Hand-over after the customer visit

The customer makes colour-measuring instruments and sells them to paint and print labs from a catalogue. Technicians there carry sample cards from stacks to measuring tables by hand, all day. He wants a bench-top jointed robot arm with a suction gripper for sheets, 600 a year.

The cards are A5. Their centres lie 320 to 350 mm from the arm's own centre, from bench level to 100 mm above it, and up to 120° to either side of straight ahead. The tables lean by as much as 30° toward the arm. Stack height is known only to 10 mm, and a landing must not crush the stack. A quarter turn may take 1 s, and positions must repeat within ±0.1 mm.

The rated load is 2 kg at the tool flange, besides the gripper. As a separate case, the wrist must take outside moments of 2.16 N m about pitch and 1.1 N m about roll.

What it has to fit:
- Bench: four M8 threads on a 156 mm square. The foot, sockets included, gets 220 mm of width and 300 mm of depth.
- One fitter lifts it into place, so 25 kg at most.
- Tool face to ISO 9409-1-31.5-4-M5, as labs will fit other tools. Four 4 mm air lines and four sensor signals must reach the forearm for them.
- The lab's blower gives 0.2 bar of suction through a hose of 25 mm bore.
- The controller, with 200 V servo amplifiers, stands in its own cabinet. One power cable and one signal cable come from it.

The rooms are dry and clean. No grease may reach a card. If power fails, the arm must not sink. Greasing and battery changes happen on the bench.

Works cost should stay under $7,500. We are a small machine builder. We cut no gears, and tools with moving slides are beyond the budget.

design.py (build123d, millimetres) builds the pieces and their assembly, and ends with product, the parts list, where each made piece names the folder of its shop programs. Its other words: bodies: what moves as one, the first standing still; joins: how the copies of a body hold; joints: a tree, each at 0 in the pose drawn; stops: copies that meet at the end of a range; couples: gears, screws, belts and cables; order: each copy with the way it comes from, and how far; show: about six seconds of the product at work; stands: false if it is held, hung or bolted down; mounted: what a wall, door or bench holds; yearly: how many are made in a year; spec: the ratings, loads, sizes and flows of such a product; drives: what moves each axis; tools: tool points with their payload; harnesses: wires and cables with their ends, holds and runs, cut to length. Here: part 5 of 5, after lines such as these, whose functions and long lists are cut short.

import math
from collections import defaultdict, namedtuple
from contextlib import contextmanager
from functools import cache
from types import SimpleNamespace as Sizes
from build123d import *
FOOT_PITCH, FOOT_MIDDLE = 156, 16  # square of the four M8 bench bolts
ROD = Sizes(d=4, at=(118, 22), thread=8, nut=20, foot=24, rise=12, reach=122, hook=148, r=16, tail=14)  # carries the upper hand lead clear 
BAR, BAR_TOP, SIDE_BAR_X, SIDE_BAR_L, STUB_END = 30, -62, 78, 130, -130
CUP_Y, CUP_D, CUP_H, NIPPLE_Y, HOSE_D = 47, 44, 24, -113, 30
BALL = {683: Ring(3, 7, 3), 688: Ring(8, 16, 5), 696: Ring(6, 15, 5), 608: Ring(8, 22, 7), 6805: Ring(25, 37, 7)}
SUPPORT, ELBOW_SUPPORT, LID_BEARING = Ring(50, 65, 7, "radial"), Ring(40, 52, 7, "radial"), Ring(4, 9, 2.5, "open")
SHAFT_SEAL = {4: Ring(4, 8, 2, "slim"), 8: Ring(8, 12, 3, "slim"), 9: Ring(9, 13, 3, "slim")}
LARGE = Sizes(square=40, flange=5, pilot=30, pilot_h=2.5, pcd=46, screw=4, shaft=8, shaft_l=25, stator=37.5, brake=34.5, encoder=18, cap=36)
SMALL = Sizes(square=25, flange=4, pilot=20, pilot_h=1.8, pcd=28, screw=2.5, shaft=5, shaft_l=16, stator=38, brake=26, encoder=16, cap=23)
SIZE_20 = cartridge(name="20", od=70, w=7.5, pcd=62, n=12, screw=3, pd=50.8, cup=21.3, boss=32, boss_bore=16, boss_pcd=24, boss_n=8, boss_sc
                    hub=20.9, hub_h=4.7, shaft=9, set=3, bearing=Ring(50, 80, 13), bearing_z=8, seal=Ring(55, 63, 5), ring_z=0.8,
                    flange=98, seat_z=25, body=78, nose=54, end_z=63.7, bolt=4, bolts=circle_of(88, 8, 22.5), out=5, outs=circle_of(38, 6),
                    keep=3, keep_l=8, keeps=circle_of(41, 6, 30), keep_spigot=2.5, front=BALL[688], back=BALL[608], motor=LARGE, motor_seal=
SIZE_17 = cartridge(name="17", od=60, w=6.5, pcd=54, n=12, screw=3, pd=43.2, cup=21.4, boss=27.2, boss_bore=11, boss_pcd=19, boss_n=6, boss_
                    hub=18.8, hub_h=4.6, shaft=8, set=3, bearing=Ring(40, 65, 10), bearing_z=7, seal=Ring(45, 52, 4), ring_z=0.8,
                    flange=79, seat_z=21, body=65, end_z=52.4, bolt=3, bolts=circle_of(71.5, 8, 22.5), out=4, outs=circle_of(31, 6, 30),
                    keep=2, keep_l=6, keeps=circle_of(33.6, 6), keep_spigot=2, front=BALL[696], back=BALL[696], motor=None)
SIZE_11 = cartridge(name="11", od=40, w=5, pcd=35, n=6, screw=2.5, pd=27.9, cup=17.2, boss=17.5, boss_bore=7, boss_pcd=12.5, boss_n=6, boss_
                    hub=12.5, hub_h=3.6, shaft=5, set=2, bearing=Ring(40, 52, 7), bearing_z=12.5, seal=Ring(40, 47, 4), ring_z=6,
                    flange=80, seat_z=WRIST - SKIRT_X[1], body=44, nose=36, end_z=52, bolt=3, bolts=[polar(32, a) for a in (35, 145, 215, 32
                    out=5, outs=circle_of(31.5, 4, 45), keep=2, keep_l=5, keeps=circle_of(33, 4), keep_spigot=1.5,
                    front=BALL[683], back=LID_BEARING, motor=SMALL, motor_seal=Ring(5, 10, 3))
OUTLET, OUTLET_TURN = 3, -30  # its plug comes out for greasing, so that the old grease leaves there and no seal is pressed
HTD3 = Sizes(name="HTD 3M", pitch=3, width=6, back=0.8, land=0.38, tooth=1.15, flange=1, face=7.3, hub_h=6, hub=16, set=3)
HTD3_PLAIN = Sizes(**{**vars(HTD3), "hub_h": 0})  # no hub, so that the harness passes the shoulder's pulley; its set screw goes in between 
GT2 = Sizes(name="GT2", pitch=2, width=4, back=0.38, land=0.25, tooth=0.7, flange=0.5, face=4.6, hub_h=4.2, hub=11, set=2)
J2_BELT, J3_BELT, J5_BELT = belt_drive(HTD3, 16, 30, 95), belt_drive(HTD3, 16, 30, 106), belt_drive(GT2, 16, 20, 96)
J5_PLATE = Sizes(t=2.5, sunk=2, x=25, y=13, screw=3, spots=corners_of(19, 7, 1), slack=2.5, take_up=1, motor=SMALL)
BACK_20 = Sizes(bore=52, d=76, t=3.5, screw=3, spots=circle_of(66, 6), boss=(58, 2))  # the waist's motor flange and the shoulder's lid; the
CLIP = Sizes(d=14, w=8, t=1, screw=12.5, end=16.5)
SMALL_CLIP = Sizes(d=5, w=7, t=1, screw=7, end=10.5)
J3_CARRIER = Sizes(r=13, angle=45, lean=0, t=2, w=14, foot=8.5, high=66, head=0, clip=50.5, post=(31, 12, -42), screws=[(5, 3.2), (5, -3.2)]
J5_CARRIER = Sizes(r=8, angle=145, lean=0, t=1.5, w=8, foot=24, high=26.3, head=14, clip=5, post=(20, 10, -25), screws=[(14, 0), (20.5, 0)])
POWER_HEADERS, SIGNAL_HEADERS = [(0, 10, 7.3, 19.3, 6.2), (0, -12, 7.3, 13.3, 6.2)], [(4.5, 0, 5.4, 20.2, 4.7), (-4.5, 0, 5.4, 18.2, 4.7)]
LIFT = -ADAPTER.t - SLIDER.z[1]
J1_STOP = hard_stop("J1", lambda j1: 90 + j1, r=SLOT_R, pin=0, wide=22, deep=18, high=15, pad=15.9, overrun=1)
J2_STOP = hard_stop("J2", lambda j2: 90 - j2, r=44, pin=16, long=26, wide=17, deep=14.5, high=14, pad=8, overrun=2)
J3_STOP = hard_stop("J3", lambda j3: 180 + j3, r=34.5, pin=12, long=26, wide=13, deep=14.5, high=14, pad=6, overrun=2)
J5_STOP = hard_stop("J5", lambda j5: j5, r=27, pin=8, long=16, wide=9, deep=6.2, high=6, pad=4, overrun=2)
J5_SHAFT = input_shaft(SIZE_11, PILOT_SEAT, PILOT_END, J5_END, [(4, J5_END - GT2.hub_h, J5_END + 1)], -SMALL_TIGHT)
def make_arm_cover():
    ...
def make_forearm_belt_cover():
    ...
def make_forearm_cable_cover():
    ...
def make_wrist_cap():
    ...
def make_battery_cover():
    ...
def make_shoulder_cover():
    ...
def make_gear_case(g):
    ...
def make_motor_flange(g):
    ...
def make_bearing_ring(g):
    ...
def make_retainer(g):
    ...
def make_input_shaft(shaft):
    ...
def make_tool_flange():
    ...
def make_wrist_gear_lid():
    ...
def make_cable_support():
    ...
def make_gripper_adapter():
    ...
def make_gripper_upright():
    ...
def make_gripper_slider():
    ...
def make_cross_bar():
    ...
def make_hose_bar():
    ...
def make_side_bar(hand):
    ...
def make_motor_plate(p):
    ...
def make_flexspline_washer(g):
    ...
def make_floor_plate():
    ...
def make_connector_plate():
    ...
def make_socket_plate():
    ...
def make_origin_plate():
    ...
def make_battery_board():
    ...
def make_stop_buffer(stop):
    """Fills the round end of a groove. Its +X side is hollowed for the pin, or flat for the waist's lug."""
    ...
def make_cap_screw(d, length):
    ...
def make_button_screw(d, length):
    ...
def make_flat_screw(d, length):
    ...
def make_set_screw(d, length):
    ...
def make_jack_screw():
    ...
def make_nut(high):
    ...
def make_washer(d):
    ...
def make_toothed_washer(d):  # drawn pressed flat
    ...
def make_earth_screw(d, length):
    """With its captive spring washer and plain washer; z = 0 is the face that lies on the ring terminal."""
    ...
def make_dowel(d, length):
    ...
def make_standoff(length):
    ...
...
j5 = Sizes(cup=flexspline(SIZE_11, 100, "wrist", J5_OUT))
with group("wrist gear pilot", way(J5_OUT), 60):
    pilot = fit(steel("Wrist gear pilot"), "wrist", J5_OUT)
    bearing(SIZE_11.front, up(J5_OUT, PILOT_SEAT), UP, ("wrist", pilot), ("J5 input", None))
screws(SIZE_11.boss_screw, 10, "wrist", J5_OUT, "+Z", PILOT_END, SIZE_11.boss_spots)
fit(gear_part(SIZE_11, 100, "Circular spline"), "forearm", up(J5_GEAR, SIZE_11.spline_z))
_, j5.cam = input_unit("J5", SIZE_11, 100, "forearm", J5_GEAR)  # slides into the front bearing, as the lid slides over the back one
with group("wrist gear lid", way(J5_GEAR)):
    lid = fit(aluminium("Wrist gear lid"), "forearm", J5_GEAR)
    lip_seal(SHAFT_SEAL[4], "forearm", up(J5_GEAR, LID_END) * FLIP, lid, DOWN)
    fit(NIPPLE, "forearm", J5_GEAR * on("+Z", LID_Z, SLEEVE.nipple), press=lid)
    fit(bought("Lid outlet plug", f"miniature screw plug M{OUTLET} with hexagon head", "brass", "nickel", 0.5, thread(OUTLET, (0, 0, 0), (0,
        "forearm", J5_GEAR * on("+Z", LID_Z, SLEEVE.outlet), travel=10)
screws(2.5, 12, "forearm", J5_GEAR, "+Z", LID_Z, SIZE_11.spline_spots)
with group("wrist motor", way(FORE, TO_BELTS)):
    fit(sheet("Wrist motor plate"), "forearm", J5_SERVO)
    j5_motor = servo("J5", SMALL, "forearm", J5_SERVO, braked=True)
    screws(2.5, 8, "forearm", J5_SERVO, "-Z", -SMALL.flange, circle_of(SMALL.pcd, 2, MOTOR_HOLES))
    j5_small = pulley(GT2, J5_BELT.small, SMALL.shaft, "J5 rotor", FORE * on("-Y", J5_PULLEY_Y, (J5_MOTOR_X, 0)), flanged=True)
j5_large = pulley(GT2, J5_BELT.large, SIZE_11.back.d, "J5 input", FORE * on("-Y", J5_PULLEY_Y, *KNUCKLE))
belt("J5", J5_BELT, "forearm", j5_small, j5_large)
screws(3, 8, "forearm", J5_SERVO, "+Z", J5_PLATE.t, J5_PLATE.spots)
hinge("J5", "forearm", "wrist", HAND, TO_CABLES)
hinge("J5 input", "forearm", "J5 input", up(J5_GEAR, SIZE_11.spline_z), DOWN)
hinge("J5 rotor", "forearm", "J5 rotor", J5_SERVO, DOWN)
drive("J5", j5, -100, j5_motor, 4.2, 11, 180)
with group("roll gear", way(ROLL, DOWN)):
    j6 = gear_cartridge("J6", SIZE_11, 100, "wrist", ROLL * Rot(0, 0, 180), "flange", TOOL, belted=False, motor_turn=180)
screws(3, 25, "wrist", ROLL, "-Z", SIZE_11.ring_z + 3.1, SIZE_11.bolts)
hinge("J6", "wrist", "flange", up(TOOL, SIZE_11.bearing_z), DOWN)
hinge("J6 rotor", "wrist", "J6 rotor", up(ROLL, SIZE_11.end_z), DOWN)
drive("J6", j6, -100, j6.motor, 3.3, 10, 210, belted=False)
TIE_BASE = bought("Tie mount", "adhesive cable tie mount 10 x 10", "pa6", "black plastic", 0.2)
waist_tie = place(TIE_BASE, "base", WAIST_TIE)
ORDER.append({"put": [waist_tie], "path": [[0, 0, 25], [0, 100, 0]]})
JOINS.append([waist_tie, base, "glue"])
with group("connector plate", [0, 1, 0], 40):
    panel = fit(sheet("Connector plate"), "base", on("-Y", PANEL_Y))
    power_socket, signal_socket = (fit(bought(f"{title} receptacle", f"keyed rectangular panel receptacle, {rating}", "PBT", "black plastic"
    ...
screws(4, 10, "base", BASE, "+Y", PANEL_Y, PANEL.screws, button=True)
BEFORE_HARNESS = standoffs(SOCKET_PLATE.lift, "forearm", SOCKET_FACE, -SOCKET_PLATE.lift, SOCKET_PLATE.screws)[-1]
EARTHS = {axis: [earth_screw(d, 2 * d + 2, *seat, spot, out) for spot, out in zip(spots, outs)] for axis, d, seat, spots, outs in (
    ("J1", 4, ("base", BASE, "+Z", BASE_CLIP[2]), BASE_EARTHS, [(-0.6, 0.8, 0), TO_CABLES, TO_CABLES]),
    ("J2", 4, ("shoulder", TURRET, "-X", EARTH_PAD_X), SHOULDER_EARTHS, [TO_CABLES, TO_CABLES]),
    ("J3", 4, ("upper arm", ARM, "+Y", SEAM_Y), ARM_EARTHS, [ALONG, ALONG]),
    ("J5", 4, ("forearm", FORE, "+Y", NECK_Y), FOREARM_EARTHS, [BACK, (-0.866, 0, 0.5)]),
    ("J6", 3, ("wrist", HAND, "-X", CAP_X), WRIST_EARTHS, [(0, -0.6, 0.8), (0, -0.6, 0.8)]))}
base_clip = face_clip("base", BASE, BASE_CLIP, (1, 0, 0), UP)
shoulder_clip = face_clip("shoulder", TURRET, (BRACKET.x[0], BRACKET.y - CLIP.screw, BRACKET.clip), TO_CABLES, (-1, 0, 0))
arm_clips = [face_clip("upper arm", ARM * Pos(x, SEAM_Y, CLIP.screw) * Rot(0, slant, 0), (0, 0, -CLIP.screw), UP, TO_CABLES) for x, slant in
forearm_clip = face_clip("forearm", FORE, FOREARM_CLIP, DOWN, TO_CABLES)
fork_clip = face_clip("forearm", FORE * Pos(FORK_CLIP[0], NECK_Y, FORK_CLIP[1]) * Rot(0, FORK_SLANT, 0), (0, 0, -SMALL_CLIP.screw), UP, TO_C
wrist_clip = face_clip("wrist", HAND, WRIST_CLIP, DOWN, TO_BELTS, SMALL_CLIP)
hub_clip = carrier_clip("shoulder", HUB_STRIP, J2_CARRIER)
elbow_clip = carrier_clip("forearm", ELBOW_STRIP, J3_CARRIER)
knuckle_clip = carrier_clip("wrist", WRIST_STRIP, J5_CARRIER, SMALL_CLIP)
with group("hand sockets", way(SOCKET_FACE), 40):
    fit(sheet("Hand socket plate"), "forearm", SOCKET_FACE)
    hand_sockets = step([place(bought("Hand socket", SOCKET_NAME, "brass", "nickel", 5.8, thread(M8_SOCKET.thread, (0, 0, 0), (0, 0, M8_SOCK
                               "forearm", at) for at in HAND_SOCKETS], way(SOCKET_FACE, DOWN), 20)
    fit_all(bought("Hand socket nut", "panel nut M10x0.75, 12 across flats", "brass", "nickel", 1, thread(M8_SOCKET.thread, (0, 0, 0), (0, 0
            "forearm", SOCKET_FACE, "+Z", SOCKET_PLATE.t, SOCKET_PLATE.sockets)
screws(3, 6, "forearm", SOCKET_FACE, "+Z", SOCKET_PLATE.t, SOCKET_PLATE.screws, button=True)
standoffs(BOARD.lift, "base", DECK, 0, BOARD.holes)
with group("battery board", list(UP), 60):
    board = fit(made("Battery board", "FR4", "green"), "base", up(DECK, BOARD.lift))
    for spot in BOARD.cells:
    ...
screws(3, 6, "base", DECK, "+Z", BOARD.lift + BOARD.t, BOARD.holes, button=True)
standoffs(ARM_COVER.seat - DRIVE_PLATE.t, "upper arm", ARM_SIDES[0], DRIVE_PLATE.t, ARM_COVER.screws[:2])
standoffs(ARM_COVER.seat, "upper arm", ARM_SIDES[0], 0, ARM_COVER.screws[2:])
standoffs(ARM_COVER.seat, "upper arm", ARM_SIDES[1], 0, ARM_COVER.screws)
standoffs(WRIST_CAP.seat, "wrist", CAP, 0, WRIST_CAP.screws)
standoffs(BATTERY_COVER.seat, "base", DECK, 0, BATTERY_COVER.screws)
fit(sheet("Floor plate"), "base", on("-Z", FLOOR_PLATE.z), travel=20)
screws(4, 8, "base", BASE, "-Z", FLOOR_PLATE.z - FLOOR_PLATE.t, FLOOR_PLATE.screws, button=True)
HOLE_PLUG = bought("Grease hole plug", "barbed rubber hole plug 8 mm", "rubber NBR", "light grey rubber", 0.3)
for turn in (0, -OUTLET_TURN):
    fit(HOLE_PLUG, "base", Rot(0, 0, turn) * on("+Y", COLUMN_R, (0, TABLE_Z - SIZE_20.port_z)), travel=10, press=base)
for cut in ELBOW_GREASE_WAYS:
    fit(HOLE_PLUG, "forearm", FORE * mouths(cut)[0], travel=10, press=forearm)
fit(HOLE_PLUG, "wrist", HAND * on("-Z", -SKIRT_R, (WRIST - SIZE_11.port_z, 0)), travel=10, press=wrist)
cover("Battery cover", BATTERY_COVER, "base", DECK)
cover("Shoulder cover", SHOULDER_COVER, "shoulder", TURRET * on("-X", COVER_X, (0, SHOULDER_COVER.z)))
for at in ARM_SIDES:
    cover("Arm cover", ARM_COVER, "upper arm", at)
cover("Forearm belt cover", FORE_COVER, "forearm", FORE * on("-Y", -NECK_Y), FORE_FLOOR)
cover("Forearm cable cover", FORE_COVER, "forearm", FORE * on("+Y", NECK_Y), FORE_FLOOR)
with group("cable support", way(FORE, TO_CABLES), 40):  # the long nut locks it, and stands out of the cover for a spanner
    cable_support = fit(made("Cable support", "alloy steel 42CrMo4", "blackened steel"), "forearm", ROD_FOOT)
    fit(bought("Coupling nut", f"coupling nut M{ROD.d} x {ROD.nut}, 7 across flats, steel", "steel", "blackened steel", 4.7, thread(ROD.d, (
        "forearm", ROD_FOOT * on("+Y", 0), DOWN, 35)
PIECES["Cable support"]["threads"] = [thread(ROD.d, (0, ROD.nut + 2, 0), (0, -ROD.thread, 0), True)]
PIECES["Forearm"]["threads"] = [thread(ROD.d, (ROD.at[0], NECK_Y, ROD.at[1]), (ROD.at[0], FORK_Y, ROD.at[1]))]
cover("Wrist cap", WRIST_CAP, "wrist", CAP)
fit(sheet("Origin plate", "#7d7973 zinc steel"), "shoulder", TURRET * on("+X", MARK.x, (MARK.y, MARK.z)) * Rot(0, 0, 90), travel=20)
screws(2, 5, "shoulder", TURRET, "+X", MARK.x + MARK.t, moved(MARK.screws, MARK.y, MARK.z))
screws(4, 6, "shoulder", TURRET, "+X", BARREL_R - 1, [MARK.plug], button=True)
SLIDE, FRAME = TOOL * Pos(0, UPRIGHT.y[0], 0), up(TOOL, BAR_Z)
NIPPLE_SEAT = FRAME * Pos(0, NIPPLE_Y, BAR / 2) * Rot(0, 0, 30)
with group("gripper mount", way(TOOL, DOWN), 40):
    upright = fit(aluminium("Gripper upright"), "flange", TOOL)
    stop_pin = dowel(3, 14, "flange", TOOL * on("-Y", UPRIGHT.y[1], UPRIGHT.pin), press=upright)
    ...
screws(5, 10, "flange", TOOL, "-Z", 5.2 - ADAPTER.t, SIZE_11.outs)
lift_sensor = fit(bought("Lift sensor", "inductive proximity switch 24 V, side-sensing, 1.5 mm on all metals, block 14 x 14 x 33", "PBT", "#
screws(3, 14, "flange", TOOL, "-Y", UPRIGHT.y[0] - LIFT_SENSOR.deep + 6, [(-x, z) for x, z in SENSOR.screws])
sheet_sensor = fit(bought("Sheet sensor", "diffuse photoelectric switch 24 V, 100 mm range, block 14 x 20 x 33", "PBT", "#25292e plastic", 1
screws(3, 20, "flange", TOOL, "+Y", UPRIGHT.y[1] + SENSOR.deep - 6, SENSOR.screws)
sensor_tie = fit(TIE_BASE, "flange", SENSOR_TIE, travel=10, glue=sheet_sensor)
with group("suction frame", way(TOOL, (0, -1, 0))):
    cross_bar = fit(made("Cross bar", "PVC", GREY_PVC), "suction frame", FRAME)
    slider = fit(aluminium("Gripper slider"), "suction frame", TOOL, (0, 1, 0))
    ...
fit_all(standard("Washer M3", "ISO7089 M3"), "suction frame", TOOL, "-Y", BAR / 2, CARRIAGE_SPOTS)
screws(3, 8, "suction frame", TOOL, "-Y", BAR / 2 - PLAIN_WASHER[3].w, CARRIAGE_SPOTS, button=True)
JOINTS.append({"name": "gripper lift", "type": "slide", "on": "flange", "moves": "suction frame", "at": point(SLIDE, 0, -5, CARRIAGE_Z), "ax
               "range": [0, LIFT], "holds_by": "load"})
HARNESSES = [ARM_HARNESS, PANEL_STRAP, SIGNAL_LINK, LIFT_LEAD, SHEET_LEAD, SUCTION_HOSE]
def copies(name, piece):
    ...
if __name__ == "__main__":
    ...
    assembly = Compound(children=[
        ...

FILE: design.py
        *copies("Flexspline washer 11", make_flexspline_washer(SIZE_11)),  # Flexspline washer 11
        *copies("J5 input shaft", make_input_shaft(J5_SHAFT)),  # J5 input shaft
        *copies("Wrist gear lid", make_wrist_gear_lid()),  # Wrist gear lid
        *copies("Wrist motor plate", make_motor_plate(J5_PLATE)),  # Wrist motor plate
        *copies("Gear case 11", make_gear_case(SIZE_11)),  # Gear case 11
        *copies("Tool flange", make_tool_flange()),  # Tool flange
        *copies("Retainer 11", make_retainer(SIZE_11)),  # Retainer 11
        *copies("Bearing ring 11", make_bearing_ring(SIZE_11)),  # Bearing ring 11
        *copies("Motor flange 11", make_motor_flange(SIZE_11)),  # Motor flange 11
        *copies("J1 stop buffer", make_stop_buffer(J1_STOP)),  # J1 stop buffer
        *copies("J2 stop buffer", make_stop_buffer(J2_STOP)),  # J2 stop buffer
        *copies("J3 stop buffer", make_stop_buffer(J3_STOP)),  # J3 stop buffer
        *copies("J5 stop buffer", make_stop_buffer(J5_STOP)),  # J5 stop buffer
        *copies("Connector plate", make_connector_plate()),  # Connector plate
        *copies("Hand socket plate", make_socket_plate()),  # Hand socket plate
        *copies("Battery board", make_battery_board()),  # Battery board
        *copies("Floor plate", make_floor_plate()),  # Floor plate

        *copies("Battery cover", make_battery_cover()),  # Battery cover
        *copies("Shoulder cover", make_shoulder_cover()),  # Shoulder cover
        *copies("Arm cover", make_arm_cover()),  # Arm cover
        *copies("Forearm belt cover", make_forearm_belt_cover()),  # Forearm belt cover
        *copies("Forearm cable cover", make_forearm_cable_cover()),  # Forearm cable cover
        *copies("Cable support", make_cable_support()),  # Cable support
        *copies("Wrist cap", make_wrist_cap()),  # Wrist cap
        *copies("Origin plate", make_origin_plate()),  # Origin plate
        *copies("Gripper upright", make_gripper_upright()),  # Gripper upright
        *copies("Gripper adapter", make_gripper_adapter()),  # Gripper adapter
        *copies("Cross bar", make_cross_bar()),  # Cross bar
        *copies("Gripper slider", make_gripper_slider()),  # Gripper slider
        *copies("Hose bar", make_hose_bar()),  # Hose bar
        *copies("Left side bar", make_side_bar(-1)),  # Left side bar
        *copies("Right side bar", make_side_bar(1)),  # Right side bar
        *copies("Air fitting", make_air_fitting()),  # Air fitting
        *copies("Backup cell", make_cell()),  # Backup cell
        *copies("Brake servo 15 W brake", make_motor_brake(SMALL)),  # Brake servo 15 W brake
        *copies("Brake servo 15 W encoder", make_encoder(SMALL, braked=True)),  # Brake servo 15 W encoder
        *copies("Brake servo 15 W rotor", make_rotor(SMALL)),  # Brake servo 15 W rotor
        *copies("Brake servo 15 W stator", make_stator(SMALL)),  # Brake servo 15 W stator
        *copies("Brake servo 50 W brake", make_motor_brake(LARGE)),  # Brake servo 50 W brake
        *copies("Brake servo 50 W encoder", make_encoder(LARGE)),  # Brake servo 50 W encoder
        *copies("Brake servo 50 W rotor", make_rotor(LARGE)),  # Brake servo 50 W rotor
        *copies("Brake servo 50 W stator", make_stator(LARGE, braked=True)),  # Brake servo 50 W stator
        *copies("Bulkhead nut", make_bulkhead_nut()),  # Bulkhead nut
        *copies("Bulkhead union", make_bulkhead_union()),  # Bulkhead union
        *copies("Cell holder", make_cell_holder()),  # Cell holder
        *copies("Circular spline 11 i100", make_circular_spline(SIZE_11)),  # Circular spline 11 i100
        *copies("Circular spline 17 i100", make_circular_spline(SIZE_17)),  # Circular spline 17 i100
        *copies("Circular spline 20 i100", make_circular_spline(SIZE_20)),  # Circular spline 20 i100
        *copies("Circular spline 20 i160", make_circular_spline(SIZE_20)),  # Circular spline 20 i160
        *copies("Coupling nut", make_nut(ROD.nut)),  # Coupling nut
        *copies("Crossed roller 40 inner ring", make_crossed_roller(SIZE_17.bearing, "inner")),  # Crossed roller 40 inner ring
        *copies("Crossed roller 40 outer ring", make_crossed_roller(SIZE_17.bearing, "outer")),  # Crossed roller 40 outer ring
        *copies("Crossed roller 50 inner ring", make_crossed_roller(SIZE_20.bearing, "inner")),  # Crossed roller 50 inner ring
        *copies("Crossed roller 50 outer ring", make_crossed_roller(SIZE_20.bearing, "outer")),  # Crossed roller 50 outer ring
        *copies("Elbow support bearing inner ring", make_bearing(ELBOW_SUPPORT, "inner")),  # Elbow support bearing inner ring
        *copies("Elbow support bearing outer ring", make_bearing(ELBOW_SUPPORT, "outer")),  # Elbow support bearing outer ring
        *copies("Flexspline 11 i100", make_flexspline(SIZE_11)),  # Flexspline 11 i100
        *copies("Flexspline 17 i100", make_flexspline(SIZE_17)),  # Flexspline 17 i100
        *copies("Flexspline 20 i100", make_flexspline(SIZE_20)),  # Flexspline 20 i100
        *copies("Flexspline 20 i160", make_flexspline(SIZE_20)),  # Flexspline 20 i160
        *copies("Friction shim 11", make_friction_shim(SIZE_11)),  # Friction shim 11
        *copies("Friction shim 17", make_friction_shim(SIZE_17)),  # Friction shim 17
        *copies("Friction shim 20", make_friction_shim(SIZE_20)),  # Friction shim 20
        *copies("Grease hole plug", make_hole_plug()),  # Grease hole plug
        *copies("Grease nipple", make_grease_nipple()),  # Grease nipple
        *copies("Lid outlet plug", make_screw_plug()),  # Lid outlet plug
        *copies("Grease outlet plug", make_set_screw(OUTLET, 3)),  # Grease outlet plug
        *copies("Hand socket", make_hand_socket()),  # Hand socket
        *copies("Hand socket nut", make_socket_nut()),  # Hand socket nut
        *copies("Harness clip", make_clip(CLIP)),  # Harness clip
        *copies("Hose cuff", make_hose_cuff()),  # Hose cuff
        *copies("Hose nipple", make_hose_nipple()),  # Hose nipple
        *copies("J2 belt", make_belt(J2_BELT)),  # J2 belt
        *copies("J3 belt", make_belt(J3_BELT)),  # J3 belt
        *copies("J5 belt", make_belt(J5_BELT)),  # J5 belt
        *copies("Jack screw", make_jack_screw()),  # Jack screw
        *copies("Lead clip", make_clip(SMALL_CLIP)),  # Lead clip
        *copies("Lid bearing inner ring", make_bearing(LID_BEARING, "inner")),  # Lid bearing inner ring
        *copies("Lid bearing outer ring", make_bearing(LID_BEARING, "outer")),  # Lid bearing outer ring
        *copies("Lift sensor", make_sensor(-1)),  # Lift sensor
        *copies("Lip seal 40", make_lip_seal(SIZE_11.seal)),  # Lip seal 40
        *copies("Lip seal 45", make_lip_seal(SIZE_17.seal)),  # Lip seal 45
        *copies("Lip seal 5", make_lip_seal(SIZE_11.motor_seal)),  # Lip seal 5
        *copies("Lip seal 55", make_lip_seal(SIZE_20.seal)),  # Lip seal 55
        *copies("Lip seal 8", make_lip_seal(SIZE_20.motor_seal)),  # Lip seal 8
        *copies("Lip seal 4 slim", make_lip_seal(SHAFT_SEAL[4])),  # Lip seal 4 slim
        *copies("Lip seal 8 slim", make_lip_seal(SHAFT_SEAL[8])),  # Lip seal 8 slim
        *copies("Lip seal 9 slim", make_lip_seal(SHAFT_SEAL[9])),  # Lip seal 9 slim
        *copies("Port plug", make_port_plug()),  # Port plug
        *copies("Power receptacle", make_receptacle(21, POWER_HEADERS)),  # Power receptacle
        *copies("Pulley GT2 16 teeth bore 5", make_pulley(GT2, 16, 5, flanged=True)),  # Pulley GT2 16 teeth bore 5
        *copies("Pulley GT2 20 teeth bore 4", make_pulley(GT2, 20, 4)),  # Pulley GT2 20 teeth bore 4
        *copies("Pulley HTD 3M 16 teeth bore 8", make_pulley(HTD3, 16, 8, flanged=True)),  # Pulley HTD 3M 16 teeth bore 8
        *copies("Pulley HTD 3M 30 teeth bore 6", make_pulley(HTD3, 30, 6)),  # Pulley HTD 3M 30 teeth bore 6
        *copies("Pulley HTD 3M 30 teeth bore 8", make_pulley(HTD3_PLAIN, 30, 8)),  # Pulley HTD 3M 30 teeth bore 8
        *copies("Servo 15 W encoder", make_encoder(SMALL)),  # Servo 15 W encoder
        *copies("Servo 15 W rotor", make_rotor(SMALL)),  # Servo 15 W rotor
        *copies("Servo 15 W stator", make_stator(SMALL)),  # Servo 15 W stator
        *copies("Servo 50 W encoder", make_encoder(LARGE)),  # Servo 50 W encoder
        *copies("Servo 50 W rotor", make_rotor(LARGE)),  # Servo 50 W rotor
        *copies("Servo 50 W stator", make_stator(LARGE)),  # Servo 50 W stator
        *copies("Sheet sensor", make_sensor(1)),  # Sheet sensor
        *copies("Shoulder brake body", make_brake_body()),  # Shoulder brake body
        *copies("Shoulder brake disc", make_brake_disc()),  # Shoulder brake disc
        *copies("Signal receptacle", make_receptacle(36, SIGNAL_HEADERS)),  # Signal receptacle
        *copies("Slide carriage", make_carriage()),  # Slide carriage
        *copies("Slide rail", make_rail()),  # Slide rail
        *copies("Standoff M3x10", make_standoff(10)),  # Standoff M3x10
        *copies("Standoff M3x15", make_standoff(15)),  # Standoff M3x15
        *copies("Standoff M3x20", make_standoff(20)),  # Standoff M3x20
        *copies("Standoff M3x25", make_standoff(25)),  # Standoff M3x25
        *copies("Standoff M3x6", make_standoff(6)),  # Standoff M3x6
        *copies("Standoff M3x8", make_standoff(8)),  # Standoff M3x8
        *copies("Stop pin 8x16", make_dowel(8, 16)),  # Stop pin 8x16
        *copies("Stop pin 12x26", make_dowel(12, 26)),  # Stop pin 12x26
        *copies("Stop pin 16x26", make_dowel(16, 26)),  # Stop pin 16x26
        *copies("Suction cup", make_suction_cup()),  # Suction cup
        *copies("Support bearing inner ring", make_bearing(SUPPORT, "inner")),  # Support bearing inner ring
        *copies("Support bearing outer ring", make_bearing(SUPPORT, "outer")),  # Support bearing outer ring
        *copies("Tie mount", make_tie_mount()),  # Tie mount
        *copies("Tie post 12", make_tie_post(J3_CARRIER)),  # Tie post 12
        *copies("Tie post 10", make_tie_post(J5_CARRIER)),  # Tie post 10
        *copies("Wave generator 11 i100", make_wave_generator(SIZE_11, SIZE_11.shaft)),  # Wave generator 11 i100
        *copies("Wave generator 17 i100", make_wave_generator(SIZE_17, SIZE_17.shaft)),  # Wave generator 17 i100
        *copies("Wave generator 20 i100", make_wave_generator(SIZE_20, LARGE.shaft)),  # Wave generator 20 i100
        *copies("Wave generator 20 i160", make_wave_generator(SIZE_20, SIZE_20.shaft)),  # Wave generator 20 i160
        *copies("Wrist bearing inner ring", make_bearing(SIZE_11.bearing, "inner")),  # Wrist bearing inner ring
        *copies("Wrist bearing outer ring", make_bearing(SIZE_11.bearing, "outer")),  # Wrist bearing outer ring
        *copies("Bearing 608 inner ring", make_bearing(BALL[608], "inner")),  # Bearing 608 inner ring
        *copies("Bearing 608 outer ring", make_bearing(BALL[608], "outer")),  # Bearing 608 outer ring
        *copies("Bearing 6805 inner ring", make_bearing(BALL[6805], "inner")),  # Bearing 6805 inner ring
        *copies("Bearing 6805 outer ring", make_bearing(BALL[6805], "outer")),  # Bearing 6805 outer ring
        *copies("Bearing 683 inner ring", make_bearing(BALL[683], "inner")),  # Bearing 683 inner ring
        *copies("Bearing 683 outer ring", make_bearing(BALL[683], "outer")),  # Bearing 683 outer ring
        *copies("Bearing 688 inner ring", make_bearing(BALL[688], "inner")),  # Bearing 688 inner ring
        *copies("Bearing 688 outer ring", make_bearing(BALL[688], "outer")),  # Bearing 688 outer ring
        *copies("Bearing 696 inner ring", make_bearing(BALL[696], "inner")),  # Bearing 696 inner ring
        *copies("Bearing 696 outer ring", make_bearing(BALL[696], "outer")),  # Bearing 696 outer ring
        *copies("Button screw M3x5", make_button_screw(3, 5)),  # Button screw M3x5
        *copies("Button screw M3x6", make_button_screw(3, 6)),  # Button screw M3x6
        *copies("Button screw M3x8", make_button_screw(3, 8)),  # Button screw M3x8
        *copies("Button screw M4x10", make_button_screw(4, 10)),  # Button screw M4x10
        *copies("Button screw M4x12", make_button_screw(4, 12)),  # Button screw M4x12
        *copies("Button screw M4x16", make_button_screw(4, 16)),  # Button screw M4x16
        *copies("Button screw M4x6", make_button_screw(4, 6)),  # Button screw M4x6
        *copies("Button screw M4x8", make_button_screw(4, 8)),  # Button screw M4x8
        *copies("Cap screw M2.5x12", make_cap_screw(2.5, 12)),  # Cap screw M2.5x12
        *copies("Cap screw M2.5x16", make_cap_screw(2.5, 16)),  # Cap screw M2.5x16
        *copies("Cap screw M2.5x8", make_cap_screw(2.5, 8)),  # Cap screw M2.5x8
        *copies("Cap screw M2x10", make_cap_screw(2, 10)),  # Cap screw M2x10
        *copies("Cap screw M2x5", make_cap_screw(2, 5)),  # Cap screw M2x5
        *copies("Cap screw M2x6", make_cap_screw(2, 6)),  # Cap screw M2x6
        *copies("Cap screw M2x8", make_cap_screw(2, 8)),  # Cap screw M2x8
        *copies("Cap screw M3x10", make_cap_screw(3, 10)),  # Cap screw M3x10
        *copies("Cap screw M3x12", make_cap_screw(3, 12)),  # Cap screw M3x12
        *copies("Cap screw M3x14", make_cap_screw(3, 14)),  # Cap screw M3x14
        *copies("Cap screw M3x20", make_cap_screw(3, 20)),  # Cap screw M3x20
        *copies("Cap screw M3x25", make_cap_screw(3, 25)),  # Cap screw M3x25
        *copies("Cap screw M3x8", make_cap_screw(3, 8)),  # Cap screw M3x8
        *copies("Cap screw M4x10", make_cap_screw(4, 10)),  # Cap screw M4x10
        *copies("Cap screw M4x12", make_cap_screw(4, 12)),  # Cap screw M4x12
        *copies("Cap screw M4x14", make_cap_screw(4, 14)),  # Cap screw M4x14
        *copies("Cap screw M4x16", make_cap_screw(4, 16)),  # Cap screw M4x16
        *copies("Cap screw M4x30", make_cap_screw(4, 30)),  # Cap screw M4x30
        *copies("Cap screw M4x8", make_cap_screw(4, 8)),  # Cap screw M4x8
        *copies("Cap screw M5x10", make_cap_screw(5, 10)),  # Cap screw M5x10
        *copies("Cap screw M5x12", make_cap_screw(5, 12)),  # Cap screw M5x12
        *copies("Cap screw M5x16", make_cap_screw(5, 16)),  # Cap screw M5x16
        *copies("Cap screw M5x20", make_cap_screw(5, 20)),  # Cap screw M5x20
        *copies("Cap screw M6x20", make_cap_screw(6, 20)),  # Cap screw M6x20
        *copies("Dowel 3x14", make_dowel(3, 14)),  # Dowel 3x14
        *copies("Dowel 4x16", make_dowel(4, 16)),  # Dowel 4x16
        *copies("Dowel 5x14", make_dowel(5, 14)),  # Dowel 5x14
        *copies("Earth screw M3x8", make_earth_screw(3, 8)),  # Earth screw M3x8
        *copies("Earth screw M4x6", make_earth_screw(4, 6)),  # Earth screw M4x6
        *copies("Earth screw M4x10", make_earth_screw(4, 10)),  # Earth screw M4x10
        *copies("Flat screw M2x8", make_flat_screw(2, 8)),  # Flat screw M2x8
        *copies("Flat screw M3x10", make_flat_screw(3, 10)),  # Flat screw M3x10
        *copies("O-ring 52", make_o_ring(BACK_20.bore)),  # O-ring 52
        *copies("Set screw M2x3", make_set_screw(2, 3)),  # Set screw M2x3
        *copies("Set screw M2x4", make_set_screw(2, 4)),  # Set screw M2x4
        *copies("Set screw M3x4", make_set_screw(3, 4)),  # Set screw M3x4
        *copies("Set screw M3x6", make_set_screw(3, 6)),  # Set screw M3x6
        *copies("Set screw M5x4", make_set_screw(5, 4)),  # Set screw M5x4
        *copies("Toothed washer M3", make_toothed_washer(3)),  # Toothed washer M3
        *copies("Toothed washer M4", make_toothed_washer(4)),  # Toothed washer M4
        *copies("Washer M3", make_washer(3)),  # Washer M3
        *copies("Washer M4", make_washer(4)),  # Washer M4
    ])

product = {
    "name": "Five-axis robot arm with suction gripper, after the Mitsubishi MELFA RV-2AJ",
    "yearly": 600,
    "pieces": PIECES,
    "bodies": dict(BODIES),
    "joins": JOINS,
    "joints": JOINTS,
    # The buffers of J1, J2, J3 and J5 lie 1 or 2 degrees beyond the controller's ranges; J6 has none.
    "stops": [{"joint": "gripper lift", "at": 0, "between": [carriage, stop_pin]}, {"joint": "gripper lift", "at": LIFT, "between": [slider, adapter]}],
    "couples": COUPLES,
    "drives": DRIVES,
    "tools": [{"on": j6.hub, "at": point(TOOL), "payload_kg": 2}],
    "harnesses": HARNESSES,
    "order": ORDER,
    "show": [{"move": {"J1": -55, "J2": 0, "J3": 0, "J5": 0, "J6": -55}, "seconds": 0.9},
             {"move": {"J2": 32, "J3": 8, "J5": -40}, "seconds": 0.8},
             {"move": {"gripper lift": 10}, "seconds": 0.2},
             {"move": {"J2": -25, "J3": 45, "J5": -20, "gripper lift": 0}, "seconds": 0.9},
             {"move": {"J1": 95, "J6": 5}, "seconds": 1.3},
             {"move": {"J2": 25, "J3": 20, "J5": -45}, "seconds": 0.8},
             {"move": {"J1": 0, "J2": 0, "J3": 0, "J5": 0, "J6": 0}, "seconds": 1.2}],
    "stands": False,
    "mounted": [base],
    "spec": {"grams": 17900, "mates": [[j6.hub, "PCD 31.5"], [base, f"holes {FOOT_PITCH}"]],
             "loads": [{"on": j6.hub, "newtons": 20, "way": list(DOWN), "at": point(TOOL)}, {"joint": "J5", "newton_metres": 2.16}, {"joint": "J6", "newton_metres": 1.1}],
             "flows": [{"of": "air", "bar": 0.2, "in": point(FRAME, SIDE_BAR_X, CUP_Y, -BAR / 2), "out": point(NIPPLE_SEAT), "bore": 7}]},
}
